**Kick-off: robot vacuum cleaner and mop, with charging dock**

Our customer is a household brand that sells through one large retail chain and renegotiates its price every year. It needs a low robot that vacuums and wet-wipes hard floors and short carpet in flats, then returns to its dock by itself. Plan for 100,000 sets a year.

**Fit and mass**
- Passes under furniture with 90 mm of clearance: robot no higher than 85 mm.
- No more than 370 mm across in any direction, soft bristles excepted.
- Dock footprint within 150 × 150 mm.
- Robot and dock together no more than 3.2 kg.

**Performance**
- 2,000 Pa of suction.
- 14.4 V supply on board; 19 W and 1.8 hours at normal suction.
- At least 450 ml of dirt and 130 ml of water.
- At least 0.2 m/s while cleaning; crosses 12 mm thresholds.
- Sweeps along skirting boards.

**Behaviour**
- Doesn't drive off stairs, notices when it touches furniture and on which side, and stops its drives when lifted.

**Supply**
- The customer's wall adapter is fixed: 19 V, 0.75 A, barrel plug 5.5 × 2.1 mm. Full charge within 6 hours.

**Service**
- The owner empties and washes the dirt and water containers, and changes filters, brushes and battery without opening the upper body.

**Environment and standards**
- Indoors; dust, hair and splashes from the wet cloth.
- IEC 60335-1 and 60335-2-2. Treat fire near the battery and suction motor as a design case.

**Cost**
- Works cost of 45 US dollars for robot, battery and dock, without the adapter. The chain will ask for about 3% less each year, so money tied up in tooling and in part variety matters from the start.

Processes and suppliers are open.

## Design

**What the brief turns into**

Three cases size the robot:
- Height: 85 mm must hold floor clearance, battery, electronics and lid.
- Threshold: with a 65 mm tyre, a 12 mm edge acts at a lever of √(32.5² − 20.5²) = 25 mm. At an estimated 13 N on a wheel, with bin and tank full, that asks 0.33 N m, and the running drag of 0.15 N m / 32.5 mm = 4.6 N adds 4.6 N × 20.5 mm = 0.09 N m.
- Energy: 19 W × 1.8 h = 34 Wh.

**1. Finding the way without a tower**

A laser turret gives a map, but adds about 20 mm to a 75 mm body, which breaks the height limit, and it costs more than any other sensor here. I use a gyro, wheel encoders and infrared sensors. The price is less orderly coverage.

**2. Stacking the body**

- Four 18650 cells give 14.4 V × 2.6 Ah = 37 Wh. In a flat row they need at least 65 mm fore and aft; between bulkhead and caster well there are 57. So they form a 70 × 37.4 × 37.4 mm block, with the main board flat above it.
- The fan sits in the middle, the dirt bin slides out at the rear, and the water tank hangs under the bin.
- One moulded chassis carries everything. A sheet-steel floor would still need moulded seats for the drives, battery and caster, which adds pieces and screws.

**3. Keeping the wheels on the floor**

A fixed wheel hangs in the air when the caster or belly rides on an edge. Each wheel therefore sits on an arm that drops 24°, or 55.6 × sin 24° = 22.6 mm. The gear case is the arm, and it pivots about its motor's axis, so the motor leads hardly move.

A long tension spring pulls with an estimated 13.9 N at 27 mm: 13.9 × 27 / 55.6 = 6.8 N at the tyre. That is below the 9 N that the wheel carries with the tank off, so in easy rolling the arm rides on its upper stop and the body keeps its height. Hard driving also presses the arm down, and can lift it off the stop. At full drop a finger on the arm trips the lift switch.

| Axis | Ratio | Needed | Available |
|---|---|---|---|
| Wheel | 60.9:1 | 0.42 N m on a threshold | 0.38 N m with current held to 0.6 A |
| Side brush | 36:1 | 0.04 N m | 0.2 N m at the 0.5 A cut-off |
| Roller | 7.4:1 | 0.04 N m | 0.12 N m before the 2 A cut-off |

- Wheel speed: at 0.15 N m and 70% gear efficiency the motor runs near 4,500 rpm, which gives 74 rpm or 0.25 m/s.
- Last wheel mesh: 0.38 N m / 13.2 mm = 29 N on 4.3 mm of module 0.8 tooth, about 28 MPa at the root. Nylon and acetal carry that as a peak.
- Axle: the hub is dished, so the wheel's middle lies 2.5 mm from the middle of the inner sintered bush.

**4. One gear family for five drives**

The cost aim decides this. Wheels, side brushes and roller use brushed can motors with spur gears, and share what they can: 22 gears come from eight designs. Acetal runs against nylon in greased, closed cases, except for one nylon pair in each side brush drive, which is the price of using the same gear twice. Separate trains would fit each drive more closely, but would need more tools.

**5. Dirt, air and water at the rear**

- The 136 mm roller has two rubber blades and two bristle strips. They reach 0.6 and 1.4 mm into the floor. Side brushes sweep about 38 mm past the bumper on the diagonal, and 5 mm past its flanks.
- The 58 mm impeller at 18,000 rpm has a tip speed of 55 m/s. Ideal head is 1.2 × 55² = 3,600 Pa; at 55% that is 2,000 Pa.
- One foam gasket seals both air ports as the bin slides home.
- Bin volume: 17,900 mm² × 38 mm = 680 ml, less filter box and release well, leaves about 510 ml.
- Water: a pump would need a motor and a wet connection to a removable tank. Four felt wicks cost far less. They also keep wetting the cloth while the robot stands, so the owner must take the tank off after mopping. That isn't enough for a robot that docks alone, since someone can slip on the puddle: a valve in the chassis, closed without current, must shut the tank's air vent whenever the robot stops. Its place, its actuator and a dry air joint that parts when the tank comes off have to be worked out. They take back part of what the wicks save, and a test must show that the dripping ends.

**6. Feeling furniture and stairs**

The front half of the rim moves back 4.5 mm against a flat spring. Two lever switches, 36° either side of the nose, tell left from right. Ribs stop on the chassis, so the switches take no blow.

Three cliff sensors look down. The outer two lie 82 mm ahead of the axle: 0.3 s at 0.25 m/s. The middle one lies 34 mm ahead of the caster's roller, which leaves only 0.14 s: braking has to be worked out for that. None looks backward, so reversing must stay on ground just crossed.

**7. A dock that finds its contacts**

Two prongs pass either side of the caster. The robot's pads are 18 mm square and the contacts 4 mm wide, which allows 7 mm of sideways error. The dock's board stands upright in a tower, which puts its emitters 53 mm above the floor, close to the height of the robot's sensors at 55 mm. A baffled infrared beam marks the middle and two wide ones mark left and right.

**How the pieces are made**

- Injection moulding, for nearly all rigid plastic pieces at this volume. Walls are mostly 1.8 to 3 mm, with draft and rounded inside corners.
  - PC-ABS V0: chassis, battery door, scroll, ducts, impeller and its shroud, because of the fire case.
  - PC-ABS: top shell, lid, bumper, bumper strip, roller guard.
  - PA6-GF30: wheel arms and pivot caps.
  - PC: panel, button, light guide, bumper window, bin, dock tower.
  - ABS: bin door, tank, release, brush hubs, other dock mouldings.
  - PP: filter frame and lid. Acetal and PA6: gears, the cases of brush and roller drives, and running parts.
- Cold heading: axles and caster stem, whose main shanks share one diameter.
- Stamping: bumper spring, charging pads, dock contacts. Coiling: wheel springs and release spring. Three circuit boards are etched and populated.
- Extrusion: PVC roller core, blades and scraper, so their sections are constant.
- Pressed rubber: tyres, fender, tank plug. Die cutting: foam, flap and cloth.
- Bought: motors, battery, switches, sensors, bushes, pins, magnets, filters, bristles and screws.

**Leads**

- Keyed sockets line the main board's edges. Battery and power switch have two 3 A contacts to each pole.
- Leads have slack at both arms. The bumper's sensors share one flat cable with a service loop.
- In the dock, the supply plug has two ways and the contact plug three, so they can't be swapped.

**Order of assembly**

1. Build arms, brush drives, roller drive and fan on the bench.
2. Fit pads, power switch, battery socket, cliff sensors, bumper spring and caster to the chassis.
3. Add roller drive, brush drives, arms with their caps and springs, and bump switches.
4. Screw in fan and main board; plug in the leads.
5. Slide in the bin, then screw on the top shell from below.
6. Hook on the bumper and screw on its strip.
7. Fit battery, roller, guard and side brushes.
8. Build the dock: screw the floor to the base, plug in and seat the board, and glue on the tower last.

The battery is behind two screws, each side brush has one, and the roller guard unlatches by hand. Filters lift out of the bin's top.

**Check against the brief**

- Height 85 mm: met, 75 mm with the button at its highest.
- Width 370 mm: met, 327 mm over the bumper's rubber strip.
- Dock 150 × 150 mm: met, 117 × 133 mm.
- Mass 3.2 kg: estimated 2.82 kg; to be weighed.
- Suction 2,000 Pa: to be tested; the estimate has no margin. It falls with the pack's voltage, so the fan needs a faster motor.
- 14.4 V: met. 19 W and 1.8 h: to be tested; they use 91% of the pack's energy. At 0.15 N m a wheel and 0.04 N m on brushes and roller, their motors take about 16 W and the electronics 1 W. That leaves 2 W for an 18 W fan: normal suction has to be defined, and the power divided, before release.
- Dirt 450 ml and water 130 ml: estimated 510 and 142 ml; to be tested.
- Speed 0.2 m/s: 0.25 m/s calculated; to be tested.
- Threshold 12 mm: missed by calculation, with 0.38 N m against 0.42 N m; the 0.6 A limit must rise, and motor heat and tooth load be worked out for it. The rest is to be tested: the belly stands only 12 mm above the floor and the roller guard 5 mm. On a sharp edge a smooth tyre asks for a grip of 25 / 20.5 = 1.2 unless momentum helps, and plain rubber seldom grips that well. So the tyres have 16 lugs straight across, 3 mm high and 6 mm apart: the edge enters a gap, and the next lug steps on to the sill at the same 25 mm lever, where its load stands upright and needs little grip. Until a gap comes round, the wheel may slip. A dropped wheel also has less grip, since only its spring loads it. With the tank on, an upright front wall could catch on a narrow sill, so the tank's front is a 45° ramp, 10 mm high, and the cloth starts behind it. Inside, that takes ½ × 8.7 × 8.7 × 218 mm³ = 8 ml of the 20 ml to spare.
- Skirting boards: to be tested. The bumper's rubber strip reaches 163 mm to the side. With an assumed 5 mm between strip and wall, the tufts must reach 163 + 5 = 168 mm, and they do: 99 + 69 = 168 mm. Brushes of 54 mm radius would end at 153 mm and leave 15 mm along the wall in straight driving. The long tufts' drag and whether they get between the pads and the dock's contacts are to be tested. So is their clearance to the tyres: it is 10 mm with the wheel up, but a fully dropped wheel stands about 14 mm inside their sweep.
- Stairs, touch, lifting and docking: to be tested.
- Docking alone after mopping: missed. The wicks go on dripping until the tank's vent can be shut.
- Adapter: met; charger and electronics take 16.8 V × 0.6 A + 3.3 V × 0.3 A = 11 W of its 14 W, which leaves 3 W for losses, and the dock's socket takes a 5.5 × 2.1 mm plug and is rated for 24 V and 2.5 A.
- Charge in 6 hours: 2.6 Ah / 0.6 A = 4.3 h plus the final taper; to be tested.
- Service: access met. Washing is to be tested: the tank can only be rinsed through its 11 mm filler. The customer must say whether that counts as washing; if not, the tank needs a larger opening. Rinsing is usual for a tank that takes only clean water, and its welded lid keeps air out once the vent is shut. The bin's release spring is stainless wire, since bare steel would rust unless it were dried after each wash.
- IEC standards, fire, dust and splashes: to be tested. The fan's housing is flame-retardant, and so are the impeller and shroud, since ABS inside it would feed a fire. Each fan is spun and balanced as it is built. The foam at battery and exhaust has no flame rating yet, and needs one.
- Cost: not costed. Infrared sensing, shared gears, brushed motors and wicks serve it; the vent valve adds to it. The tools for 51 injection-moulded designs, and the 3% less each year, have to be costed before tooling is ordered.

**Open points**

The model that follows doesn't have the valve for the tank's air vent yet.
- Its release waits for that valve, with its actuator and air joint, and for the wheels' current limit, a faster fan motor and the division of power.

design.py (build123d, millimetres) builds the pieces and their assembly, and ends with product, the parts list, where each made piece names the folder of its shop programs. Its other words: bodies: what moves as one, the first standing still; joins: how the copies of a body hold; joints: a tree, each at 0 in the pose drawn; stops: copies that meet at the end of a range; couples: gears, screws, belts and cables; followers: pushed along until they touch; rolls: how it runs on the floor; springs: their two ends; cables: drawn only; order: each copy with the way it comes from, and how far; show: about six seconds of the product at work; along: threaded on before the wire is fixed; beside: lies by the product; bends: pressed aside as the other moves; limbs: a latch, tab or flap that bends as part of its piece; yearly: how many are made in a year; spec: the ratings, loads, sizes and flows of such a product; drives: what moves each axis. Part 1 of 4:

FILE: design.py
"""Slim round robot vacuum and mop with its charging dock. +y is forward, +x is the robot's right."""

import math
from itertools import accumulate

from build123d import *


# Moulding
DRAFT = 1.0
TALL_DRAFT = 0.6  # deep walls and ribs
SHUT_DRAFT = 3.5  # where the halves of a mould shut on each other
WALL = 2.5
THIN = 1.8
LEAD_IN = 0.3
CORNER_R, THIN_CORNER_R, ROOT_R = 1.2, 1, 0.5  # inside corners: half a wall, and a quarter behind a glossy face or where a neighbour is close
BOSS_D, PILOT, CLEAR = 5.6, 2.1, 2.9  # tapping screw 2.6
STUB = 0.6  # room for the stub that a gate leaves
SMALL_BOSS_D, SMALL_PILOT, SMALL_CLEAR = 4.8, 1.8, 2.5  # tapping screw 2.2
SIDES = (1, -1)  # right, left

# Body
BODY_R = 160
LEAN = 3  # the side leans in toward the top
SIDE_LOW, SHOULDER_Z, RIM_Z = 20, 66, 73
RIM_R, CROWN_R = 144, 148
SKIRT = 3
DECK_Z = 71
DECK_UNDER = DECK_Z - SKIRT
LID_R = 140
SEAM_Y = -4
STEP_Z = 66  # ledge of the top shell under the bumper
NOSE_R, NOSE_TOP = 153, STEP_Z - WALL
FLOOR_Z, FLOOR_R, FLOOR_T = 12, 134, 3.2
LEDGE_Z, LEDGE_R = 22, 146
RIB = 2.8  # root of the chassis walls
SHELL_SCREWS = [(s * x, y) for x, y in ((131, -72), (143, -19), (61.5, 60)) for s in SIDES]
COLUMN_D, COLUMN_TOP = 11.4, 60
BULKHEAD_Y, RIB_TOP, SILL_X = 37, 20, 116
UPRIGHT_R, SLOPE_R = 1.5, 3  # where two walls of the chassis meet, and at the ends of its slope

# Exhaust grille
GRILLE_ANGLE, GRILLE_STEP, GRILLE_COLUMNS = -23.2, 1.42, 19
GRILLE_Z, GRILLE_PITCH, GRILLE_ROWS = 47, 5.2, 6
GRILLE_HOLES = (1.2, 1.6, 2.0)  # they grow from the border inward
FOAM_ANGLE = -19.5  # opposite the fan's outlet

# Panel and button
PANEL_L, PANEL_W, PANEL_Z = 222, 88, 74.5
PANEL_BEVEL = (4, 1.2)  # width and drop of its blended edge
PANEL_PEGS = [(s * 36, y) for y in (-67, 20) for s in SIDES]
LID_PEGS, PEG_D = [(s * 100, -30) for s in SIDES], 1.8
PEG_FIT, PEG_FREE = 0.1, 1.2  # play of a peg where it locates, and where it allows for shrinkage
BUTTON_Y, BUTTON_L, BUTTON_W = 64, 31, 17
BUTTON_TRAVEL, BUTTON_PLAY = 0.25, 0.3  # the switch's stroke, and free play under the panel
LAMP_Y, LAMP_D = 87, 5
BOARD_T = 1.6
BUTTON_BOARD_Z, BUTTON_BOARD = 65, (-22, 22, 42, 96)
BUTTON_SCREWS = [(s * 17.5, BUTTON_Y) for s in SIDES]
TACT_H = 4.3  # tactile switch 6 x 6

# Bumper
BUMP_TRAVEL = 4.5
BUMP_Y = BUMP_TRAVEL  # at rest its centre stands ahead of the body's by its travel
BUMP_PROUD = 0.5
BUMP_LOW, BUMP_WALL, BAND_WALL = 21.7, 2.6, 3.4
WINDOW_Z, WINDOW_Y = (44, 62), 33
FENDER_Z, FENDER_T, FENDER_Y = (31, 40), 3, 9
EYE_ANGLES, EYE_Z, EYE_PAD = (17, 55, 90, 125), 55, 0.4  # wall sensor, which passes over the right pivot cap, and three obstacle sensors
STRIP_ANGLES, STRIP_SCREW_R, STRIP_RIB_R = (22, 42, 66, 114, 138, 158), 156.6, 154.3  # the four middle ribs are the bumper's end stops
HOOK_X, HOOK_R = (72, 100), (143.6, 145.6)
BUMP_SWITCH_ANGLE, BUMP_SWITCH_R, BUMP_SWITCH_Z, BUMP_SWITCH_TURN = 54, 147.5, 42, 5  # turned, so that only the lever's tip meets the bumper
BUMP_LEVER = 20  # it trips after 1.7 of the 3.4 that the bumper moves there
LEAF_Z, LEAF_W, LEAF_T, LEAF_Y = 36, 9, 0.25, 153.6  # about 3 N at the trip
LEAF_ROOT, LEAF_WING, LEAF_TIP, LEAF_RISE, LEAF_CURL, LEAF_R = 9, 32.4, 2.5, 4, 40, 2

# Bin, release and tank
BIN_X, BIN_Y, BIN_LOW, BIN_TOP = 120.5, -62.2, 19, 62
BIN_SEAMS, BIN_SEAM_STEP = (45, 53), 0.3
BAY_X, BAY_Y = 121.2, -60.2
BIN_RAIL = (BAY_Y + 1, BAY_Y - 33)  # from its front to its rear end
PORT_X, INLET_Z, OUTLET_Z = 36, (25, 37.5), (52.5, 59)
GASKET_T, GASKET_RIM = 3, 2.5  # soft semi-closed EPDM foam, 6 kPa at a quarter's squeeze: about 5 N on the bin
GASKET_SEAT_X, GASKET_SEAT_Y = 40, -62  # the gasket's upright seat on the bin's leaning front
GUIDE_X, GUIDE_Y, GUIDE_T, GUIDE_Z = 66, (-138, -63), 1.8, 60.2  # ribs of the top shell that run in grooves of the bin
WELL_X, WELL_Y, WELL_LIP = 19, -134, 29.3
RELEASE_X, RELEASE_LOW, APRON_Z, RELEASE_TRAVEL = 18.2, 38.5, 33, 3.5
DISH_Y, DISH_D, DISH_DEPTH, RECESS_RISE = -147, 14, 0.25, 4.5
RAIL_X, RAIL_Y, RAIL_W = 16, -138.3, 2.8  # the release slides on two rails of its well
STEM_Y, SEAT_Z, RELEASE_SPRING, RELEASE_RIBS = -146, 30.5, (9, 0.7), (-12, 12)
FILTER_X, FILTER_Y, FILTER_Z = 54, -116, (42, 52)
FILTER_LEDGE, FINGER_X, HATCH_GRIP = 2, 14, (0, -104)  # the filter lifts out through a hatch in the bin's top
KEEPER_AT, KEEPER_L, KEEPER_GAP = (45, -91), 42, 0.8  # two ribs of the top shell over the filter's lid
BIN_WALL, DOOR_T, TANK_WALL = 2.5, 2.6, 2.2
BIN_CORNER_R = 0.8  # in bin and tank: a third of the wall, so that the outside doesn't sink
DOOR_GAP, DOOR_RIM, SEAL, SEAL_BACK, SEAL_LIP = 2.2, 1.8, (3, 4), 1.6, 1.2  # only the foam strip's narrow lip is squeezed, by 27%
HINGE_BACK, HINGE_PIN, HINGE_SEAT = 8, 12, 1.96  # from the bin's front wall, whose edge stops the open door
HINGE_Y, HINGE_Z = BIN_Y - BIN_WALL - HINGE_BACK, BIN_LOW + DOOR_T
DOOR_MAGNET, DOOR_MAGNETS, CATCH_Z = (6, 2), [(s * 35, -136) for s in SIDES], 24.6  # two pairs hold the door with about 11 N
DOOR_STOP_Y, DOOR_STOP_L, DOOR_STOP_GAP = -87, 10, 0.3  # two legs of the filter box, behind the swing of the door's front edge
GRIP_AT = (57, -125)
DOOR_GATE, DOOR_GATE_WELL = (0, -88), 6  # a well in the tank's lid takes the stub of the door's gate
TANK_MAGNET, TANK_AT = (8, 3), (0, -100)  # one pair holds the tank with about 14 N
TANK_PEGS, TANK_PEG_D = [(s * 85, -85) for s in SIDES], 3.5
TANK_X, TANK_R, TANK_Z, TANK_LID_Z = 111, (132, 154), 3, 17.2
TANK_RIM_R = 152.5  # the sloping wall ends in a land 1 high
TANK_RAMP = 10  # height and length of the tank's ramped front, which leads it over sills
FILL_AT, DRIPS, WICK = (-58, -104), [(x, -76) for x in (-60, -20, 20, 60)], (3, 7)
PULL_TAB, TETHER = 16, 20  # of the tank's plug, from its middle
CLOTH_T, TAPE_T = 2, 1

# Gearing: module, pinion teeth and wheel teeth of each stage, from the motor on. Acetal meshes with nylon, and every case is shut with grease on its teeth, pins and journals
FIRST, SECOND, THIRD, FINAL = (0.5, 12, 36), (0.5, 12, 36), (0.6, 12, 32), (0.8, 13, 33)
WHEEL_TRAIN = (FIRST, SECOND, THIRD, FINAL)
SIDE_TRAIN = (FIRST, SECOND, (0.5, 12, 48))
ROLLER_TRAIN = ((0.5, 22, 36), THIRD, (0.8, 13, 22))
SHIFT, THINNING, PRESSURE = 0.3, 0.08, math.radians(20)
GEAR_WIDTHS = {"first": (2.5, 3.2), "second": (2.5, 3.7), "third": (2.7, 5.3)}  # wheel, pinion
GEAR_RECESSES, PIN_BOSS_D = {"first": (1.5, 0), "second": (0, 0), "third": (0, 1.5)}, 4.5  # at those two ends, for longer seats of the pins
PIN_D, END_PLAY = 2, 0.2
GATE_TRACK = (5, 2.4, 0.3)  # radius, width and depth of the groove in which the stub of a first gear's gate runs
PIN_SEAT, KNURLED_PIN_SEAT = 1.98, 1.91  # a gear's pin is only held there until the cover shuts it in at its other end


def shafts(train):
    """Places of a train's shafts along -x, from the motor's."""
    return [0, *accumulate(-module * (pinion + wheel) / 2 for module, pinion, wheel in train)]


# Wheel arms
TYRE_D, TYRE_W, HUB_D, TRACK = 65, 16, 50, 210
TYRE_STRETCH = 0.4  # on the radius
AXLE_Z = TYRE_D / 2
PIVOT_Y = -shafts(WHEEL_TRAIN)[-1]
ARM_X, ARM_DROP = 114.5, 24
ARM_FLOOR, ARM_DEPTH, ARM_COVER = 2, 16.6, 2
ARM_ENDS = (13.2, 16.8)
ARM_GEARS = (("first", 2.3, 0.9), ("second", 5.3, 1.5), ("third", 8.3, 3.6))  # gear, its foot, its pin's foot
ARM_PIN, FINAL_Z, FINAL_W = 14, 11.8, 4.3
ARM_SCREWS = [(-18, 11.4), (-18, -11.4), (-PIVOT_Y - 17.4, 0)]
BUSH_Z = (-9, 7.3)
JOURNAL_D, JOURNAL_Z, TRUNNION_D, TRUNNION_Z = 28.4, (-19.1, -23), 8, (20.4, 23.2)
HORN_EYE, HORN_W, FINGER_AT, FINGER_D = 27, 10, (-1, 22.3), 3.5
WELL_IN, WELL_OUT, WELL_REAR, WELL_FRONT, WELL_TOP = 95, 135.3, -35, 71.5, 48.5
GUARD_WALL = [(134.3, WELL_REAR - RIB / 2), (159, -25.5)]  # from the well's rear wall to the skirt, ahead of the grille
CAP_SCREWS = [(91.8, BULKHEAD_Y), (90, 73.2), (140.4, 31)]
LIFT_SWITCH_AT = (120.6, 37.8)
POST_AT, POST_TOP, SPRING_D, SPRING_WIRE = (132.4, -27), 58.8, 6.5, 0.7
WHEEL_MOTOR = dict(d=24.4, length=30.8, boss=(6.2, 1.7), shaft=(2, 6.5), screws=8.5, thread=2, tags=2)  # 370 can

# Side brushes
BRUSH_AT, BRUSH_R, BRUSH_ANGLE, BRUSH_DROOP = (99, 91), 69, -9, 14  # the tips reach 5 past the fender, to the skirting board
BRUSH_Z, BRUSH_HUB_R, BRUSH_ARMS = (4.2, 11.5), 15, 3
SIDE_HEADING, SIDE_Z = 162, 25  # from the brush to its motor
SIDE_FLOOR, SIDE_DEPTH, SIDE_ENDS, SIDE_PIN = 1.8, 11.6, (14, 15.2), 12
SIDE_GEARS = (("first", 5.6, 0.4), ("first", 2.6, -0.6))
SIDE_SCREWS = [(-18, 11.4), (-18, -11.4)]
SIDE_EARS = [(-27, 18.6), (-27, -18.6), (19.6, 0)]
SIDE_MOTOR = dict(d=32, length=19.5, boss=(6.2, 1.5), shaft=(2, 6), screws=8.5, thread=2, tags=2.5)  # 500 can
SQUARE = 5  # drive square of brush and roller

# Roller
ROLLER_Y, ROLLER_Z, BLADE_R, BRISTLE_R = -30, 18, 18.6, 19.4  # the floor bends blades and bristles by what they reach past it
CHAMBER_R, CHAMBER_X, THROAT_X = 20, (-70.5, 84), 36.8  # the throat narrows upward
CORE_D, CORE_L, END_T, CORE_BORE = 21, 136, 2, 8
ROLLER_BOX_X, ROLLER_TILT = -73.4, 23
ROLLER_FLOOR, ROLLER_DEPTH, ROLLER_ENDS, ROLLER_PIN = 2, 13.5, (14.5, 12.2), 12
ROLLER_GEARS = (("second", 6.9, 2.5), ("third", 2.2, 0.9))
ROLLER_SCREWS = [(-21.5, 11.2), (-21.5, -11.2), (14.2, 0)]
ROLLER_LUGS, LUG_X = [(-47.5, 22), (27.5, 25)], -80  # y and z of their seats
ROLLER_MOTOR = dict(d=27.7, length=37.8, boss=(10, 2), shaft=(2.3, 12), screws=8, thread=2.5, tags=5)  # 385 can
GUARD_Z, SOLE_Z, GUARD_FRONT, NOZZLE = 10, 5, 3, 19  # the nozzle reaches so far ahead of the roller's axis and behind it
TONGUE_X, TONGUE_W, TONGUE_L = 45, 10, 2.2
LATCH_X, LATCH_Y, LATCH_Z, LATCH_T, LATCH_GAP, BARB = 87, (-56.5, -48.5), (7.5, 24), 1.6, 2.6, 1

# Fan
FAN_AT, IMPELLER_D, EYE_D, BLADES = (14, 4), 58, 26, 9
SCROLL_Z, SCROLL_TOP, DUCT_TOP = 40.7, 55, 65.8
SCROLL_R, SCROLL_STEP = 34.5, 3.4  # it grows by a step each quarter turn
OUTLET_Y, OUTLET_X = (-55.3, -40.2), (88, 127)
HOOD_X = (44, 64)  # the outlet rises as it narrows, and keeps 290 mm2
FAN_EARS, EAR_T = [(-20, BULKHEAD_Y), (39, BULKHEAD_Y), (55, 6)], 2
GROMMET_D, GROMMET_WAIST, GROMMET_FLANGE = 7, 5, 1.5
FAN_POSTS, FAN_POST_R, FAN_BOARD_Z = (90, 195, 345), 16.5, 26

# Caster, pads, battery, switch, sensors and main board
CASTER_Y, CASTER_TRAIL, CASTER_D, CASTER_W = 117, 5.5, 20, 14
CASTER_RIM_W, CASTER_RIM_R = 12.6, (7.2, 8.8)  # narrower than the hub, so that the gate's stub clears the fork
CASTER_WELL_R, CASTER_ROOF, CASTER_BOSS_TOP = 19.3, 32, 42
PAD_AT, PAD_W, PAD_T, PAD_TAB = (35, 116), 18, 0.4, 6
PACK, PACK_Y, PACK_Z = (70, 37.4, 37.4), 70.5, 15  # four 18650 cells of 18.5 in their wrap
POCKET_X, POCKET_W = 41, 39.2
DOOR_SCREWS, DOOR_SEAT, DOOR_EAR = [(s * 47.5, PACK_Y) for s in SIDES], 16.3, 13
ROCKER_AT, ROCKER_Z = (-108, -47.5), 17
CLIFF_SPOTS, CLIFF_Z = ((146.3, 34.3), (145.3, 90), (146.3, 145.7)), LEDGE_Z + RIB  # radius and angle: the outer two look down ahead of the tyres and outside them
SENSOR = (14, 7, 5.5)
MAIN_BOARD_Z, MAIN_BOARD = 55, (-45, 45, 60, 137)
BOARD_SCREWS = [(s * x, y) for x, y in ((39.5, 65), (26, 132)) for s in SIDES]
SIDE_SOCKETS = {"wheel": 78.5, "lift": 91.2, "brush": 100, "cliff": 109.6, "pad": 118.3, "bump": 127.4}  # y along both side edges
REAR_SOCKETS = {"battery": -26.5, "rocker": -11.5, "roller": 0.5, "fan": 12, "button": 24}  # x along the rear edge
FRONT_SOCKETS = {"cliff": -12, "bumper": 8}
PH, GH, POWER = (2, 2.75), (1.25, 2.4), (2, 3.2)  # JST sockets, and Molex DuraClik of 3 A a contact: pitch, and height of the leads over the board
PLUG_AT, PLUG_BAY, FAN_LEAD_Z = (REAR_SOCKETS["battery"], 47.1), (-38.5, -12, 43.6), 31
PACK_SOCKET, PACK_PLUG, PLUGGED = (13.8, 5.6, 9), (11.8, 4.5, 14), 4  # five ways at 2.0 pitch
BUMPER_SOCKET, BUMPER_PLUG, BUMPER_PLUGGED = (12, 4.2, 4.2), (10, 3, 5.7), 3  # seven ways at 1.25 pitch
POCKET_ROOF = (PACK_Z + PACK[2], PACK_Z + PACK[2] + THIN)

# Dock, about the middle of its tower
DOCK_AT = (8, 670.5)
DOCK_X, DOCK_TIP_X, DOCK_BACK, DOCK_TIP = 58.5, 51.5, 25.5, -107.5
NOTCH_X, NOTCH_Y = (22.5, 19.5), -43.5
DOCK_LOW, DOCK_TIP_Z, DOCK_Z, DOCK_SEAM = 1, 7.5, 16.5, -7.5
TOWER_L, TOWER_W, TOWER_SEAT, TOWER_Z, TOWER_DRAFT = 111, 47, 14.7, 69, 2.3
TOWER_GATE = (0, TOWER_W / 2 - 1)  # under its rim
JACK_Z = 8
CONTACT_X, CONTACT_W, CONTACT_T, CONTACT_ROOT, CONTACT_Z = 35, 4, 0.4, -41, 6
CONTACT_BENDS = (20.6, (48, 1.5), 7.2, (-96, 9), 4)
CONTACT_HOLE, CONTACT_STOP = 4, 18  # from its root
DOCK_SCREWS = [(s * x, y) for x, y in ((47, -48), (30, -12)) for s in SIDES]
DOCK_FEET = [(s * x, y) for x, y in ((36, -96), (42, 10)) for s in SIDES]
DOCK_BOARD, DOCK_BOARD_Y, BEAM_Z, BAFFLE_PEGS = (76, 52), 8, 38, [(0, 9), (0, -9)]
DOCK_SOCKET_X, DOCK_SOCKET_Z = 9, 6
DOCK_WAYS = {"supply": 2, "contacts": 3}  # the plugs differ, so that they can't be swapped; the outer ways carry the current
PLUS_SIDE = 1  # the right pin of each dock socket, the right contact and the robot's right pad are plus
WIDE_BEAM_X = 8.3  # the baffle stands between the wide emitters: each lights its own side, and only 12 degrees of the other


# ---------------------------------------------------------------- sketches and features

def tan(degrees):
    return math.tan(math.radians(degrees))


def polar(r, degrees, about=(0, 0)):
    return about[0] + r * math.cos(math.radians(degrees)), about[1] + r * math.sin(math.radians(degrees))


def both(spots):
    return [(s * x, y) for s in SIDES for x, y in spots]


def side(z):
    """Radius of the body's side at a height."""
    return BODY_R - (z - SIDE_LOW) * tan(LEAN)


def rect(x0, x1, y0, y1, r=0):
    with BuildSketch() as s:
        with Locations(((x0 + x1) / 2, (y0 + y1) / 2)):
            Rectangle(abs(x1 - x0), abs(y1 - y0))
        if r:
            fillet(s.vertices(), r)
    return s.sketch


def rects(w, h, spots, r=0):
    with BuildSketch() as s:
        with Locations(*spots):
            add(rect(-w / 2, w / 2, -h / 2, h / 2, r))
    return s.sketch


def discs(d, spots=((0, 0),), bore=0):
    with BuildSketch() as s:
        with Locations(*spots):
            Circle(d / 2)
            if bore:
                Circle(bore / 2, mode=Mode.SUBTRACT)
    return s.sketch


def oval(a, b, width):
    """A slot shape between two centres."""
    with BuildSketch() as s:
        SlotCenterPoint(((a[0] + b[0]) / 2, (a[1] + b[1]) / 2), b, width)
    return s.sketch


def outline(*points):
    """A closed outline: (x, y) is reached by a line, (via x, via y, x, y) by an arc."""
    here, edges = points[0], []
    for point in (*points[1:], points[0]):
        if len(point) == 4:
            edges.append(Edge.make_three_point_arc(here, point[:2], point[2:]))
        elif math.dist(here, point) > 1e-6:
            edges.append(Edge.make_line(here, point))
        here = point[-2:]
    with BuildSketch() as s:
        add(Face(Wire(edges)))
    return s.sketch


def rounded(sketch, r):
    with BuildSketch() as s:
        add(sketch)
        fillet(s.vertices(), r)
    return s.sketch


def alongside(points, by):
    """The corners of a run that keeps so far to the right of another, seen from above."""
    rights = [Vector(b[1] - a[1], a[0] - b[0]).normalized() for a, b in zip(points, points[1:])]
    mitres = [(a + b) * (by / (1 + a.dot(b))) for a, b in zip([rights[0], *rights], [*rights, rights[-1]])]
    return [(x + mitre.X, y + mitre.Y, *z) for (x, y, *z), mitre in zip(points, mitres)]


def wall_along(points, thickness):
    return outline(*alongside(points, thickness / 2), *alongside(points, -thickness / 2)[::-1])


def teardrop(ends, length, inset=0):
    """Two circles, at the origin and at -length, and their tangents."""
    a, b, far = ends[0] - inset, ends[1] - inset, (-length, 0)
    angle = math.degrees(math.acos((b - a) / length))
    return outline(polar(a, -angle), (a, 0, *polar(a, angle)), polar(b, angle, far), (-length - b, 0, *polar(b, -angle, far)))


def ring_places(r, angles):
    """Places round the body's axis, each with its +y pointing outward."""
    return [Location(polar(r, angle), angle - 90) for angle in angles]


def prism(sketch, z0, z1, draft=DRAFT, on=Plane.XY):
    """A sketch extruded from z0 to z1 of a plane; it narrows by the draft on its way."""
    solids = []
    for face in sketch.faces():
        solid = Solid.extrude(Pos(0, 0, z0) * face, (0, 0, z1 - z0))
        if draft:
            flanks = [f for f in solid.faces() if abs(f.normal_at().Z) < 1e-6]
            solid = solid.draft(flanks, Plane((0, 0, z0), z_dir=(0, 0, z1 - z0)), draft)
        solids.append(on * solid)
    return Compound(solids)


def pad(sketch, z0, z1, draft=DRAFT, on=Plane.XY):
    add(prism(sketch, z0, z1, draft, on))


def pocket(sketch, z0, z1, draft=DRAFT, on=Plane.XY):
    add(prism(sketch, z0, z1, draft, on), mode=Mode.SUBTRACT)


def trim(sketch, z0, z1, draft=DRAFT, on=Plane.XY):
    add(prism(sketch, z0, z1, draft, on), mode=Mode.INTERSECT)


def revolved(*profile):
    """An outline of (radius, z), turned about z."""
    return Solid.revolve(Plane.XZ * outline(*profile).face(), 360, Axis.Z)


def copies(solid, spots, on=Plane.XY):
    return Compound([on * (Pos(*spot) * solid) for spot in spots])


def peg(d, z0, z1, spots=((0, 0),), draft=0, on=Plane.XY):
    """Round pegs or bosses with a chamfered tip at z1."""
    tip, edge = d / 2 - abs(z1 - z0) * tan(draft), math.copysign(LEAD_IN, z1 - z0)
    add(copies(revolved((0, z0), (d / 2, z0), (tip, z1 - edge), (tip - LEAD_IN, z1), (0, z1)), spots, on))


def hole(d, z0, z1, draft=0, lead=LEAD_IN):
    """A hole with a lead-in at its mouth, z0."""
    end, edge = d / 2 - abs(z1 - z0) * tan(draft), math.copysign(lead, z1 - z0)
    return revolved((0, z0), (d / 2 + LEAD_IN, z0), (d / 2, z0 + edge), (end, z1), (0, z1))


def bore(d, z0, z1, spots=((0, 0),), draft=0, on=Plane.XY):
    add(copies(hole(d, z0, z1, draft), spots, on), mode=Mode.SUBTRACT)


def pilots(d, z0, z1, spots=((0, 0),)):
    """Cored holes for tapping screws."""
    bore(d + 0.04, z0, z1, spots, TALL_DRAFT)


def slot(d, length, z0, z1, at, angle=0):
    """A slot with a lead-in at its mouth, z0; it holds a peg or pin across its length only."""
    ends, edge = [polar(s * (length - d) / 2, angle, at) for s in SIDES], math.copysign(LEAD_IN, z1 - z0)
    pocket(oval(*ends, d), z0, z1, 0)
    pocket(oval(*ends, d + 2 * LEAD_IN), z0, z0 + edge, 45)


def inside_corners(part, z=None):
    """The sharp edges along which two faces meet in a hollow; with z, those that lie level at that height."""
    normals, corners = {}, ShapeList()
    for face in part.faces():
        for edge in face.edges():
            normal = face.normal_at(edge @ 0.5)
            if edge in normals and normal.cross(edge % 0.5).dot(normals[edge]) > 0.6:
                corners.append(edge)
            normals[edge] = normal
    return corners if z is None else corners.filter_by(lambda edge: all(abs((edge @ t).Z - z) < 0.01 for t in (0, 0.5, 1)))


def rounded_end(core, way, r):
    """A cutter with a rounded rim at its top (way 1) or its bottom (way -1), which leaves a rounded inside corner."""
    core = core.solid()
    edges = [edge for face in core.faces() if face.normal_at().Z * way > 0.5 for edge in face.edges()]
    return core.fillet(r, [edge for edge in edges if edges.count(edge) == 1])


def strip_section(run, thickness):
    """Side view of a bent strip that starts at the origin along +x, on y = 0: straights and (angle, inside radius) in turn."""
    here, heading, lower, upper = (0, 0), 0, [(0, 0)], [(0, thickness)]
    for step in run:
        if isinstance(step, tuple):
            angle, r = step
            way = math.copysign(90, angle)
            radii = (r + thickness, r) if angle > 0 else (r, r + thickness)
            centre = polar(radii[0], heading + way, here)
            for edge, radius in zip((lower, upper), radii):
                edge.append((*polar(radius, heading - way + angle / 2, centre), *polar(radius, heading - way + angle, centre)))
            heading += angle
        else:
            lower.append(polar(step, heading, here))
            upper.append(polar(thickness, heading + 90, lower[-1]))
        here = lower[-1][-2:]
    back = [(*a[:-2], *b[-2:]) for a, b in zip(upper[:0:-1], upper[-2::-1])]
    return outline(*lower, upper[-1], *back)


ACROSS = Plane.YZ  # sketches of (y, z), extruded along x
ALONG = Plane((0, 0, 0), x_dir=(1, 0, 0), z_dir=(0, -1, 0))  # sketches of (x, z), extruded along -y


# ---------------------------------------------------------------- top shell, lid and panel

def shell_front():
    """All that lies ahead of the seam between top shell and bumper."""
    return prism(rect(-200, 200, SEAM_Y, 200), SIDE_LOW, 80, -TALL_DRAFT)


def shell_rear_room():
    under = RIM_Z - SKIRT
    return revolved((0, SIDE_LOW), (side(SIDE_LOW) - SKIRT, SIDE_LOW), (side(65.3) - SKIRT, 65.3), (152.3, 68.7, CROWN_R, under), (RIM_R + 2.4, under), (RIM_R + 2, DECK_UNDER), (0, DECK_UNDER))


def shell_front_room():
    lip = NOSE_R - RIB + 0.2  # the lip that centres the shell in the nose
    return revolved((0, SIDE_LOW), (NOSE_R + 1.8, SIDE_LOW), (NOSE_R - 0.4, NOSE_TOP), (lip, NOSE_TOP), (lip - 0.3, NOSE_TOP - 2), (lip - 1.7, NOSE_TOP - 2), (lip - 1.8, NOSE_TOP),
                    (LID_R - 1.8, NOSE_TOP), (LID_R - 2.1, DECK_UNDER), (0, DECK_UNDER))


def bin_opening():
    return prism(rect(-BAY_X, BAY_X, -180, BAY_Y), SIDE_LOW, BIN_TOP + 0.4, TALL_DRAFT)


GRILLE_PLANE = Plane((0, 0, 0), x_dir=(*polar(1, GRILLE_ANGLE + 90), 0), z_dir=(*polar(1, GRILLE_ANGLE), 0))


def grille():
    """Staggered holes, smaller toward the border."""
    with BuildSketch() as s:
        for column in range(GRILLE_COLUMNS):
            rows = GRILLE_ROWS - column % 2
            across = side(GRILLE_Z) * math.sin(math.radians((column - GRILLE_COLUMNS // 2) * GRILLE_STEP))
            for row in range(rows):
                from_border = min(column, GRILLE_COLUMNS - 1 - column, 2 * min(row, rows - 1 - row) + column % 2, 2)
                with Locations((across, GRILLE_Z + (row - (rows - 1) / 2) * GRILLE_PITCH)):
                    Circle(GRILLE_HOLES[from_border] / 2)
    return s.sketch


def panel_outline(inset=0):
    return oval((0, (PANEL_W - PANEL_L) / 2), (0, (PANEL_L - PANEL_W) / 2), PANEL_W - 2 * inset)


def button_outline(more=0):
    return oval((0, (BUTTON_W - BUTTON_L) / 2), (0, (BUTTON_L - BUTTON_W) / 2), BUTTON_W + 2 * more)


def hook_arcs(r0, r1, y=0):
    with BuildSketch() as s:
        add(discs(2 * r1, [(0, y)], 2 * r0))
        add(rects(HOOK_X[1] - HOOK_X[0], 200, [(k * sum(HOOK_X) / 2, 100) for k in SIDES]), mode=Mode.INTERSECT)
    return s.sketch


def shell_skirt():
    return revolved((0, SIDE_LOW), (side(SIDE_LOW), SIDE_LOW), (side(SHOULDER_Z), SHOULDER_Z), (154, 71, CROWN_R, RIM_Z), (RIM_R + 0.3, RIM_Z), (RIM_R - 0.2, DECK_Z), (0, DECK_Z))


def exhaust_ribs():
    """They meet the chassis' walls and the fan's outlet, so that the air leaves by the grille."""
    x = BAY_X + RIB / 2
    return prism(wall_along([(x, -105), (x, GUARD_WALL[0][1]), *GUARD_WALL], THIN), RIM_Z, NOSE_TOP + 0.2)


def seam_walls():
    """They shut the hollow rim where it ends at the bumper."""
    return prism(rects(40, 2 * WALL, both([(LID_R + 19, SEAM_Y)])), RIM_Z, NOSE_TOP)


def make_top_shell():
    rear_room = shell_rear_room() - exhaust_ribs() - seam_walls()
    with BuildPart() as front:
        add(revolved((0, NOSE_TOP - 2), (NOSE_R - 0.4, NOSE_TOP - 2), (NOSE_R - 0.4, NOSE_TOP), (NOSE_R - 0.5, STEP_Z), (LID_R + 0.6, STEP_Z), (LID_R + 0.3, DECK_Z), (0, DECK_Z)))
        add(shell_front_room(), mode=Mode.SUBTRACT)
        add(shell_front(), mode=Mode.INTERSECT)
    with BuildPart() as shell:
        add(shell_skirt())
        add([rear_room, shell_front(), bin_opening()], mode=Mode.SUBTRACT)
        add(front.part)
        pad(hook_arcs(HOOK_R[1] + 0.05, HOOK_R[1] + 2.1, BUMP_Y), STEP_Z, STEP_Z + 3)  # ridges that the bumper hooks behind
        pad(rects(GUIDE_T, GUIDE_Y[1] - GUIDE_Y[0], both([(GUIDE_X, sum(GUIDE_Y) / 2)]), 0.7), DECK_Z - 0.5, GUIDE_Z, TALL_DRAFT)  # guides of the bin
        pad(rects(GUIDE_T, KEEPER_L, both([KEEPER_AT]), 0.7), DECK_Z - 0.5, BIN_TOP + KEEPER_GAP, TALL_DRAFT)  # they keep the filter's lid in its rebate when the robot is turned over
        pad(rects(1.8, 130, [(s * 80, 25) for s in SIDES]) + rects(66, 1.8, [(s * 93, -22) for s in SIDES]), DECK_UNDER, DECK_UNDER - 3)
        pad(rect(-120, 120, -62.2, -60.8), DECK_UNDER, DECK_UNDER - 1.5)
        peg(BOSS_D + 0.4, DECK_Z - 0.1, COLUMN_TOP, SHELL_SCREWS, DRAFT)
        pilots(PILOT, COLUMN_TOP, DECK_UNDER + 0.5, SHELL_SCREWS)
        board_top = BUTTON_BOARD_Z + BOARD_T
        peg(SMALL_BOSS_D, DECK_UNDER, board_top, BUTTON_SCREWS)
        pad(discs(SMALL_BOSS_D, BUTTON_SCREWS), DECK_Z, PANEL_Z - THIN - 0.2)
        pilots(SMALL_PILOT, board_top, PANEL_Z, BUTTON_SCREWS)
        pocket(rect(-13, 13, BUTTON_BOARD[2] - 14, BUTTON_BOARD[3] - 1, 3), DECK_Z, DECK_UNDER)  # window for socket, button and lamp
        bore(PEG_D + PEG_FIT, DECK_Z, DECK_UNDER, [PANEL_PEGS[2], LID_PEGS[0]])  # one hole places the panel and one the lid
        for at, angle in ((PANEL_PEGS[0], 90), (LID_PEGS[1], 0)):  # a slot that points at each hole keeps them square
            slot(PEG_D + PEG_FIT, PEG_D + PEG_FREE, DECK_Z, DECK_UNDER, at, angle)
        bore(PEG_D + PEG_FREE, DECK_Z, DECK_UNDER, PANEL_PEGS[1::2])
        peg(6, DECK_Z, RIM_Z)  # the sprue's seat, which bears the panel
        bore(3, DECK_UNDER, DECK_Z - 0.3)
        pocket(grille(), BODY_R - 12, BODY_R + 2, 0, GRILLE_PLANE)
    return shell.part


def make_lid():
    with BuildPart() as lid:
        add(revolved((0, DECK_Z), (LID_R, DECK_Z), (LID_R, RIM_Z - 0.6), (LID_R - 0.6, RIM_Z), (0, RIM_Z)))
        pocket(panel_outline(-0.2), RIM_Z, DECK_Z)
        pocket(rects(2 * STUB + 0.4, 5, [(PANEL_W / 2, 0)]), DECK_Z, RIM_Z - 0.7)  # for the stub of the panel's gate
        peg(PEG_D, DECK_Z, DECK_UNDER + 1, LID_PEGS)
    return lid.part


def make_panel():
    under = PANEL_Z - THIN
    with BuildPart() as panel:
        pad(panel_outline(), DECK_Z, PANEL_Z)
        top = panel.faces().sort_by(Axis.Z)[-1]
        chamfer(top.edges(), *PANEL_BEVEL, reference=top)
        fillet(panel.edges().group_by(Axis.Z)[-1], 6)
        fillet(panel.edges().filter_by_position(Axis.Z, PANEL_Z - PANEL_BEVEL[1] - 0.01, PANEL_Z - PANEL_BEVEL[1] + 0.01), 0.6)
        pocket(panel_outline(2), DECK_Z, under)
        pocket(discs(7), under, RIM_Z)  # rests on the shell's boss
        pocket(discs(4.6), RIM_Z, RIM_Z + STUB, 30)  # for the stub of the shell's gate
        peg(PEG_D, under, DECK_UNDER + 1, PANEL_PEGS)
        pocket(Pos(0, BUTTON_Y) * button_outline(0.25), under, PANEL_Z)
        bore(LAMP_D, under, PANEL_Z, [(0, LAMP_Y)])
    return panel.part


def make_button():
    flange, board_top = PANEL_Z - THIN - BUTTON_PLAY, BUTTON_BOARD_Z + BOARD_T
    with BuildPart() as button:
        pad(button_outline(), flange, PANEL_Z + 0.2)
        fillet(button.faces().sort_by(Axis.Z)[-1].edges(), 0.5)
        pad(button_outline(1.5), flange, flange - 1.1)
        peg(3.4, flange - 1, board_top + TACT_H)
        peg(2.6, flange - 1, board_top + BUTTON_TRAVEL + BUTTON_PLAY, [(0, s * 9) for s in SIDES], DRAFT)  # feet against tilting
    return button.part


def make_light_guide():
    under = PANEL_Z - THIN
    with BuildPart() as guide:
        peg(LAMP_D - 0.1, under, PANEL_Z)
        pad(discs(7), under, under - 1.1)
        peg(3, under - 1, BUTTON_BOARD_Z + BOARD_T + 1.8)
    return guide.part


# ---------------------------------------------------------------- bumper, about its own centre

def bumper_side(z, depth=0):
    return side(z) + BUMP_PROUD - depth


def bumper_room():
    top, band = RIM_Z + BUMP_PROUD - BUMP_WALL, WINDOW_Z[0] - 2
    return revolved((0, BUMP_LOW), (bumper_side(BUMP_LOW, BUMP_WALL), BUMP_LOW), (bumper_side(band - 1.5, BUMP_WALL), band - 1.5), (bumper_side(band, BAND_WALL), band),
                    (bumper_side(65.5, BAND_WALL), 65.5), (152.2, 69.4, CROWN_R, top), (0, top))


def window_band(more=0):
    """The window's ring; with more, its recess."""
    z0, z1 = WINDOW_Z[0] - more, WINDOW_Z[1] + more
    with BuildPart() as band:
        add(revolved((bumper_side(z0, THIN), z0), (bumper_side(z0, -10 * more), z0), (bumper_side(z1, -10 * more), z1), (bumper_side(z1, THIN), z1)))
        trim(rect(-200, 200, WINDOW_Y - more, 200), z0, z1, 0 if more else TALL_DRAFT)
    return band.part


def eye_plane(angle):
    """The flat seat of a sensor on the inside of the bumper; its z points inward."""
    return Plane(Rot(0, 0, angle) * Pos(bumper_side(EYE_Z, BAND_WALL + EYE_PAD), 0, EYE_Z) * Rot(0, -LEAN, 0) * Location(Plane((0, 0, 0), x_dir=(0, -1, 0), z_dir=(-1, 0, 0))))


def eye_hole(angle):
    x, y = polar(bumper_side(EYE_Z, BAND_WALL - 0.6), angle)
    if angle < 45:
        return prism(rects(9, 4.6, [(y, EYE_Z)], 1), x + 5, x - 5, DRAFT, ACROSS)
    return prism(rects(8, 4.6, [(x, EYE_Z)], 1), -y - 7, -y + 7, DRAFT, ALONG)


def strip_screws():
    return [polar(STRIP_SCREW_R, angle) for angle in STRIP_ANGLES]


def make_bumper():
    top = RIM_Z + BUMP_PROUD
    ribs = prism(rects(4.6, 10, ring_places(STRIP_RIB_R + 5, STRIP_ANGLES), 2.2), BUMP_LOW, top, -TALL_DRAFT)  # they take the strip's screws
    with BuildPart() as bumper:
        add(revolved((RIM_R - 0.5, BUMP_LOW), (bumper_side(BUMP_LOW), BUMP_LOW), (bumper_side(SHOULDER_Z + BUMP_PROUD), SHOULDER_Z + BUMP_PROUD), (154.5, 71.5, CROWN_R + BUMP_PROUD, top),
                     (RIM_R, top), (RIM_R - 0.5, top - 0.5)))
        add([bumper_room() - ribs, window_band(0.15)], mode=Mode.SUBTRACT)
        pocket(discs(2 * (CROWN_R + 0.3), bore=2 * (CROWN_R - 0.3)), top, top - 0.3, 0)  # fine groove along the crown
        trim(rect(-200, 200, SEAM_Y, 200), BUMP_LOW, top, TALL_DRAFT)
        pad(hook_arcs(*HOOK_R), top - BUMP_WALL, STEP_Z + 0.2)
        pad(rects(14, 1.8, ring_places(RIM_R + 0.8, (5, 175))), top - BUMP_WALL, STEP_Z + 0.2)  # shoes on the shell's ledge
        pilots(SMALL_PILOT, BUMP_LOW, BUMP_LOW + 10, strip_screws())
        for angle in EYE_ANGLES:
            pad(outline((-7.6, -6), (7.6, -6), (8, 15), (-8, 15)), 0, -1.2, 0, eye_plane(angle))  # sensor seat
            add(eye_hole(angle), mode=Mode.SUBTRACT)
    return bumper.part


def make_bumper_window():
    with BuildPart() as window:
        add(window_band())
    return window.part


def make_fender():
    z0, z1 = FENDER_Z
    with BuildPart() as fender:
        add(revolved((bumper_side(z0), z0), (bumper_side(z0, -FENDER_T), z0), (bumper_side(z1 - 1, -FENDER_T), z1 - 1), (bumper_side(z1, 1 - FENDER_T), z1), (bumper_side(z1), z1)))
        trim(rect(-200, 200, FENDER_Y, 200), z0, z1, 5)
    return fender.part


def strip_notch():
    """Room for the stub of the bumper's gate."""
    return prism(rects(3.6, 6, [(0, BODY_R)], 1.2), BUMP_LOW, BUMP_LOW - STUB, SHUT_DRAFT)


def make_bumper_strip():
    low, r = BUMP_LOW - 2, bumper_side(BUMP_LOW, 0.3)
    with BuildPart() as strip:
        add(revolved((LEDGE_R + 1.6, BUMP_LOW), (LEDGE_R + 2, low), (r - 0.9, low), (r, BUMP_LOW - 0.8), (r, BUMP_LOW)))
        trim(rect(-200, 200, SEAM_Y + 0.5, 200), BUMP_LOW, low)
        pocket(discs(SMALL_CLEAR, strip_screws()), low, BUMP_LOW, 0)
        add(strip_notch(), mode=Mode.SUBTRACT)
    return strip.part


LEAF_RUN = (LEAF_ROOT, (LEAF_RISE, LEAF_R), LEAF_WING, (-LEAF_CURL, LEAF_R), LEAF_TIP)


def make_bumper_spring():
    with BuildPart() as leaf:
        pad(strip_section(LEAF_RUN, LEAF_T), -LEAF_W / 2, LEAF_W / 2, 0, ALONG)
        mirror(about=Plane.YZ)
        pocket(discs(SMALL_CLEAR), 0, LEAF_T, 0)
    return leaf.part


# ---------------------------------------------------------------- bin and tank

def bin_body(inset=0):
    top = BIN_TOP - inset
    seams = [] if inset else [(side(z) - step, z) for z in BIN_SEAMS for step in (0, BIN_SEAM_STEP)]
    with BuildPart() as body:
        add(revolved((0, BIN_LOW), (side(BIN_LOW) - inset, BIN_LOW), *seams, (side(top) - inset, top), (0, top)))
        trim(rect(inset - BIN_X, BIN_X - inset, -180, BIN_Y - inset), BIN_LOW, top, TALL_DRAFT)
    return body.part


def bin_front(z):
    return BIN_Y - (z - BIN_LOW) * tan(TALL_DRAFT)


def filter_outline(inset=0, r=0):
    return rect(inset - FILTER_X, FILTER_X - inset, FILTER_Y + inset, bin_front(FILTER_Z[0]) - BIN_WALL - inset, r)


def rear_arc(half, front, r):
    """From a straight front back to an arc about the body's axis."""
    back = -math.sqrt(r * r - half * half)
    return outline((-half, front), (-half, back), (0, -r, half, back), (half, front))


def port_outlines():
    return rect(-PORT_X, PORT_X, *INLET_Z, 2) + rect(-PORT_X, PORT_X, *OUTLET_Z, 2)


def bin_ports():
    return prism(port_outlines(), -GASKET_SEAT_Y, -BIN_Y + 5, DRAFT, ALONG)


def gasket_seat():
    top = GASKET_SEAT_X - (BIN_TOP - BIN_LOW) * tan(DRAFT)
    return outline((-GASKET_SEAT_X, BIN_LOW), (GASKET_SEAT_X, BIN_LOW), (top, BIN_TOP), (-top, BIN_TOP))


def hinge_hole(s):
    return prism(discs(PIN_D + 0.15, [(HINGE_Y, HINGE_Z)]), s * (BIN_X - BIN_WALL - 1), s * (BIN_X + 1), 0, ACROSS)


def hatch_outline(more=0):
    """The rebate of the filter's lid, with a tongue over the finger's room."""
    half, front = FILTER_X + 1.5 + more, bin_front(FILTER_Z[0]) - BIN_WALL + 0.2 + more
    return rect(-half, half, FILTER_Y - 1.5 - more, front) + rect(-FINGER_X - 0.3 - more, FINGER_X + 0.3 + more, WELL_Y + BIN_WALL - more, FILTER_Y)


def guide_groove(x, more=0):
    """It flares at the bin's front, where the top shell's rib enters."""
    half = GUIDE_T / 2 + 0.15 + more
    flank = [(half, GUIDE_Y[0] - 0.5 - 4 * more), (half, BIN_Y - 5), (half + 2.4, BIN_Y + 1)]
    return outline(*[(x + dx, y) for dx, y in flank], *[(x - dx, y) for dx, y in flank[::-1]])


def release_rails(more=0):
    reach = WELL_X + 1 - RAIL_X
    return prism(rects(reach + 2 * more, RAIL_W + 2 * more, both([(RAIL_X + reach / 2, RAIL_Y)])), BIN_LOW + BIN_WALL, BIN_TOP, TALL_DRAFT)


def make_bin():
    floor, ledge, window = BIN_LOW + BIN_WALL, FILTER_Z[0] - THIN, FILTER_X - FILTER_LEDGE
    with BuildPart() as dust_bin:
        pad(rect(-WELL_X - BIN_WALL, WELL_X + BIN_WALL, -170, WELL_Y + BIN_WALL), BIN_TOP, BIN_LOW, TALL_DRAFT)  # well of the release
        pad(rect(-FILTER_X - BIN_WALL, FILTER_X + BIN_WALL, FILTER_Y - BIN_WALL, BIN_Y), ledge, BIN_TOP, -TALL_DRAFT)  # filter box
        pocket(rect(-window, window, FILTER_Y + FILTER_LEDGE, BIN_Y + 1), ledge, FILTER_Z[0], 0)
        pad(rect(-FINGER_X - BIN_WALL, FINGER_X + BIN_WALL, WELL_Y + 1, FILTER_Y - 1), FILTER_Z[1] - THIN, BIN_TOP, -TALL_DRAFT)
        for s in SIDES:
            pad(guide_groove(s * GUIDE_X, 2), BIN_TOP, GUIDE_Z - 2.4)
        add(bin_body(), mode=Mode.INTERSECT)
        add(bin_body() - bin_body(BIN_WALL))
        pocket(filter_outline(0, CORNER_R), FILTER_Z[0], BIN_TOP, -TALL_DRAFT)
        pocket(rect(-FINGER_X, FINGER_X, WELL_Y + BIN_WALL + 0.3, FILTER_Y + 1), FILTER_Z[1], BIN_TOP, -TALL_DRAFT)  # room for a finger behind the filter's tab
        pocket(hatch_outline(), BIN_TOP - THIN, BIN_TOP, 0)
        for s in SIDES:
            pocket(guide_groove(s * GUIDE_X), BIN_TOP, GUIDE_Z - 0.4, 0)
        pocket(rear_arc(WELL_X - 0.3, WELL_Y - 0.3, side(WELL_LIP) - BIN_WALL), WELL_LIP, floor, TALL_DRAFT)
        pocket(rect(0.3 - WELL_X, WELL_X - 0.3, -170, WELL_Y - 0.3), WELL_LIP, BIN_TOP, -TALL_DRAFT)
        add(release_rails())
        pad(discs(14, [(0, STEM_Y)]), floor, SEAT_Z)  # spring seat
        pocket(discs(10.4, [(0, STEM_Y)]), BIN_LOW, SEAT_Z - BIN_WALL)
        bore(5.7, SEAT_Z, SEAT_Z - BIN_WALL, [(0, STEM_Y)])
        pad(discs(DOOR_MAGNET[0] + 4.4, DOOR_MAGNETS), BIN_TOP - BIN_WALL, CATCH_Z, TALL_DRAFT)  # tubes that the door shuts against
        bore(DOOR_MAGNET[0] + 0.1, CATCH_Z, CATCH_Z + DOOR_MAGNET[1], DOOR_MAGNETS)
        pocket(discs(DOOR_MAGNET[0] - 0.8, DOOR_MAGNETS), CATCH_Z + DOOR_MAGNET[1], BIN_TOP - BIN_WALL, TALL_DRAFT)
        corners, roof = inside_corners(dust_bin.part), BIN_TOP - BIN_WALL
        upright = corners.filter_by(lambda edge: abs(edge.bounding_box().max.Z - roof) < 0.01 and edge.bounding_box().size.Z > 2 * BIN_WALL)
        well = inside_corners(dust_bin.part, floor).filter_by(lambda edge: edge.length > 2 * BIN_WALL and edge.center().Y > STEM_Y - 5)  # the release's tongue comes down at the lip
        fillet([*upright, *well, *[edge for z in (roof, FILTER_Z[1] - THIN, FILTER_Z[1]) for edge in inside_corners(dust_bin.part, z)]], BIN_CORNER_R)
        pad(rects(BIN_WALL, DOOR_STOP_L, both([(FILTER_X + BIN_WALL / 2, DOOR_STOP_Y)])), ledge, HINGE_Z + DOOR_STOP_GAP, TALL_DRAFT)  # legs that bear the door against the suction
        pad(gasket_seat(), -GASKET_SEAT_Y, -BIN_Y + 1, 0, ALONG)
        add([bin_ports(), *[hinge_hole(s) for s in SIDES]], mode=Mode.SUBTRACT)
    return dust_bin.part


def door_outline(inset=0):
    gap, well = BIN_WALL + DOOR_GAP + inset, BIN_WALL + DOOR_GAP - 0.4 + inset
    with BuildSketch() as s:
        add(rear_arc(BIN_X - gap, BIN_Y - gap, side(HINGE_Z) - gap))
        add(rect(-WELL_X - well, WELL_X + well, -170, WELL_Y + well), mode=Mode.SUBTRACT)
    return s.sketch


DOOR_X = BIN_X - BIN_WALL - DOOR_GAP
TANK_BOSS_Z = BIN_LOW + TANK_MAGNET[1] + THIN


def hinge_seat(s):
    return copies(hole(HINGE_SEAT, s * DOOR_X, s * (BIN_X - HINGE_PIN)), [(HINGE_Y, HINGE_Z)], ACROSS)


def pinch_wells(at, face, way):
    """Two finger wells in a plate's face, with a rib between them to pinch."""
    pad(rects(29.6, 17.6, [at], 5), face + way * THIN, face + way * 8)
    pocket(rects(12, 14, [(at[0] + s * 7, at[1]) for s in SIDES], 3.2), face, face + way * (8 - THIN))

def make_bin_door():
    with BuildPart() as door:
        pad(door_outline(), HINGE_Z, BIN_LOW, 0)
        pad(door_outline() - door_outline(1.5), HINGE_Z, HINGE_Z + DOOR_RIM, 0)  # rim behind the seal
        pad(rects(HINGE_PIN + 2, 2 * DOOR_T, [(s * (DOOR_X - HINGE_PIN / 2 - 1), HINGE_Y) for s in SIDES]), HINGE_Z, HINGE_Z + DOOR_T, 0)  # hinge bosses
        pad(discs(DOOR_MAGNET[0] + 3.7, DOOR_MAGNETS), HINGE_Z, CATCH_Z)
        bore(DOOR_MAGNET[0] + 0.1, CATCH_Z, CATCH_Z - DOOR_MAGNET[1], DOOR_MAGNETS)
        pad(discs(TANK_MAGNET[0] + 3.7, [TANK_AT]), HINGE_Z, TANK_BOSS_Z)
        bore(TANK_MAGNET[0] + 0.1, BIN_LOW, BIN_LOW + TANK_MAGNET[1], [TANK_AT])
        pad(discs(TANK_PEG_D + 3.9, TANK_PEGS), HINGE_Z, HINGE_Z + THIN)
        bore(TANK_PEG_D + 0.3, BIN_LOW, HINGE_Z, TANK_PEGS)
        pinch_wells(GRIP_AT, BIN_LOW, 1)
        add([hinge_seat(s) for s in SIDES], mode=Mode.SUBTRACT)
    return door.part


def make_door_seal():
    low = HINGE_Z + DOOR_RIM - SEAL[1]
    with BuildPart() as seal:
        for thick, high in ((SEAL_BACK, SEAL[1]), (SEAL[0], SEAL_LIP)):
            pad((rounded(door_outline(-thick), 0.6 * thick) & door_outline(-thick)) - door_outline(), low, low + high, 0)
        pocket(discs(PIN_D, [(HINGE_Y, HINGE_Z)]), -BIN_X, BIN_X, 0, ACROSS)
    return seal.part


def release_recess():
    """It narrows toward its end, and its rising floor is dished for the fingertip."""
    half, end = RELEASE_X - 2, WELL_Y - 3.2
    floor = lambda y: (y, RELEASE_LOW + 1.8 + (BODY_R + y) * tan(RECESS_RISE))
    with BuildPart() as recess:
        pad(rect(-half, half, RELEASE_LOW, BIN_TOP - 2), BODY_R, -end, DRAFT, ALONG)
        trim(outline((half + 0.2, -BODY_R), (half - 2.1, end), (2.1 - half, end), (-half - 0.2, -BODY_R)), RELEASE_LOW, BIN_TOP, 0)
        trim(outline(floor(-BODY_R), floor(end), (end, BIN_TOP), (-BODY_R, BIN_TOP)), -RELEASE_X, RELEASE_X, 0, ACROSS)
        fillet(recess.edges() - recess.faces().sort_by(Axis.Y)[0].edges(), THIN_CORNER_R)
        add(Pos(0, *floor(DISH_Y)) * Rot(RECESS_RISE, 0, 0) * revolved((0, -DISH_DEPTH), (DISH_D / 4, -0.75 * DISH_DEPTH, DISH_D / 2, 0), (DISH_D / 2, 1), (0, 1)))
    return recess.part


def groove_mouths():
    """The mouths of the release's grooves widen downward."""
    mouths = prism(rects(14, RAIL_W + 2.6, both([(RELEASE_X, RAIL_Y)])), RELEASE_LOW, BIN_TOP, SHUT_DRAFT)
    return mouths - prism(rect(0.6 - RELEASE_X, RELEASE_X - 0.6, -BODY_R, 0), RELEASE_LOW, BIN_TOP, -TALL_DRAFT)


def rib_rooms():
    """The release's guide ribs widen downward too."""
    return prism(rects(5.2, 12, [(x, WELL_Y + 2) for x in RELEASE_RIBS]), RELEASE_LOW, BIN_TOP, SHUT_DRAFT)


def make_release():
    top, catch = BIN_TOP - 0.2, -math.sqrt((side(BIN_TOP + 3) - SKIRT) ** 2 - 8 ** 2) + 0.02
    apron = side(WELL_LIP) - BIN_WALL - 0.4
    guide = lambda z: (WELL_Y - 0.5 + (z - WELL_LIP) * tan(TALL_DRAFT), z)
    with BuildPart() as release:
        add(revolved((0, RELEASE_LOW), (side(RELEASE_LOW), RELEASE_LOW), (side(top), top), (0, top)))
        trim(rect(-RELEASE_X, RELEASE_X, -170, WELL_Y - 0.7), RELEASE_LOW, top, TALL_DRAFT)
        trim(rect(-RELEASE_X - 0.1, RELEASE_X + 0.1, BIN_LOW, top, 2.4), -WELL_Y - 1, BODY_R + 1, 0, ALONG)  # rounded top corners
        add([release_recess(), release_rails(0.2), groove_mouths()], mode=Mode.SUBTRACT)
        ribs = prism(outline((WELL_Y - 1.2, RELEASE_LOW), guide(RELEASE_LOW), guide(top), (WELL_Y - 1.2, top)), -RELEASE_X, RELEASE_X, 0, ACROSS)
        add(ribs & rib_rooms())  # they run on the well's wall and take the gasket's push
        pad(rear_arc(RELEASE_X - 1.2, -150, side(RELEASE_LOW)) - discs(2 * (apron - 1.6)), RELEASE_LOW, APRON_Z, TALL_DRAFT)
        pad(rear_arc(RELEASE_X - 1.3, -150, apron) - discs(2 * (apron - 1.5)), APRON_Z, BIN_LOW + BIN_WALL + RELEASE_TRAVEL, TALL_DRAFT)  # tongue behind the bin's lip
        pad(outline((catch, top), (catch + 0.05, top + 3.2), (catch + 1, top + 3.2), (catch + 11, top)), -8, 8, 0, ACROSS)  # catch with a lead-in of 18 degrees
        peg(5.4, RELEASE_LOW, SEAT_Z - BIN_WALL, [(0, STEM_Y)], TALL_DRAFT)
        fillet(inside_corners(release.part, RELEASE_LOW).sort_by(SortBy.LENGTH)[-2:], THIN_CORNER_R)  # roots of stem and apron
        pilots(PILOT, SEAT_Z - BIN_WALL, RELEASE_LOW, [(0, STEM_Y)])
    return release.part


def make_release_spring():
    with BuildPart() as spring:
        pad(discs(RELEASE_SPRING[0], bore=RELEASE_SPRING[0] - 2 * RELEASE_SPRING[1]), 0, RELEASE_LOW - SEAT_Z, 0)
    return spring.part


def make_filter_frame():
    z0, z1 = FILTER_Z
    with BuildPart() as frame:
        pad(filter_outline(-0.045, CORNER_R + 0.2), z0, z1, -TALL_DRAFT)
        pocket(filter_outline(1.5), z1, z0 + 1.4, TALL_DRAFT)
        pocket(rects(23, 20.5, [(x, y) for x in (-37.5, -12.5, 12.5, 37.5) for y in (-79, -101.5)], 2), z0 + 1.4, z0)
        pad(rect(4 - FINGER_X, FINGER_X - 4, FILTER_Y, FILTER_Y + 1.5), z1, BIN_TOP - THIN - 0.3, TALL_DRAFT)  # tab to lift it by
    return frame.part


def make_filter_lid():
    under = BIN_TOP - THIN
    with BuildPart() as lid:
        pad(hatch_outline(0.04), under, BIN_TOP, 0)
        pad(rects(1.6, 44, both([(FILTER_X / 2, -91), (FILTER_X - 1.5, -91)])), under, FILTER_Z[1])  # ribs that keep frame and fine filter down
        pinch_wells(HATCH_GRIP, BIN_TOP, -1)
    return lid.part


def filter_layer(thickness, inset=1.3):
    """Soft layers are cut larger than their frame, so that no air passes them by."""
    with BuildPart() as layer:
        pad(filter_outline(inset), 0, thickness, 0)
    return layer.part


def make_mesh():
    return filter_layer(0.3, 1.65)


def make_sponge():
    return filter_layer(3)


def make_pleated_filter():
    with BuildPart() as pleats:
        add(filter_layer(5.3))
        for x in range(-48, 49, 6):
            pocket(outline((x - 2.4, 5.3), (x, 1), (x + 2.4, 5.3)), -BIN_Y + 6, -FILTER_Y - 4, 0, ALONG)
    return pleats.part


def make_bin_flap():
    with BuildPart() as flap:
        pad(rect(-PORT_X - 2, PORT_X + 2, INLET_Z[0] - 0.5, FILTER_Z[0] - 0.3, 1), 0, 0.5, 0)
    return flap.part


def make_bin_gasket():
    with BuildPart() as gasket:
        pad(rect(-PORT_X - GASKET_RIM, PORT_X + GASKET_RIM, INLET_Z[0] - GASKET_RIM, OUTLET_Z[1] + GASKET_RIM, 3), 0, GASKET_T, 0)
        pocket(port_outlines() + rect(-PORT_X, PORT_X, INLET_Z[1] + GASKET_RIM, OUTLET_Z[0] - GASKET_RIM, 2), 0, GASKET_T, 0)
    return gasket.part


def tank_body(inset=0):
    low, grow = TANK_Z + inset, (TANK_R[1] - TANK_R[0]) / (TANK_LID_Z - TANK_Z)
    slant = inset * math.hypot(1, grow)
    with BuildPart() as body:
        add(revolved((0, low), (TANK_R[0] + grow * inset - slant, low), (TANK_R[1] - slant, TANK_LID_Z), (0, TANK_LID_Z)))
        trim(rect(inset - TANK_X, TANK_X - inset, -180, BIN_Y - inset), TANK_LID_Z, low)
    return body.part
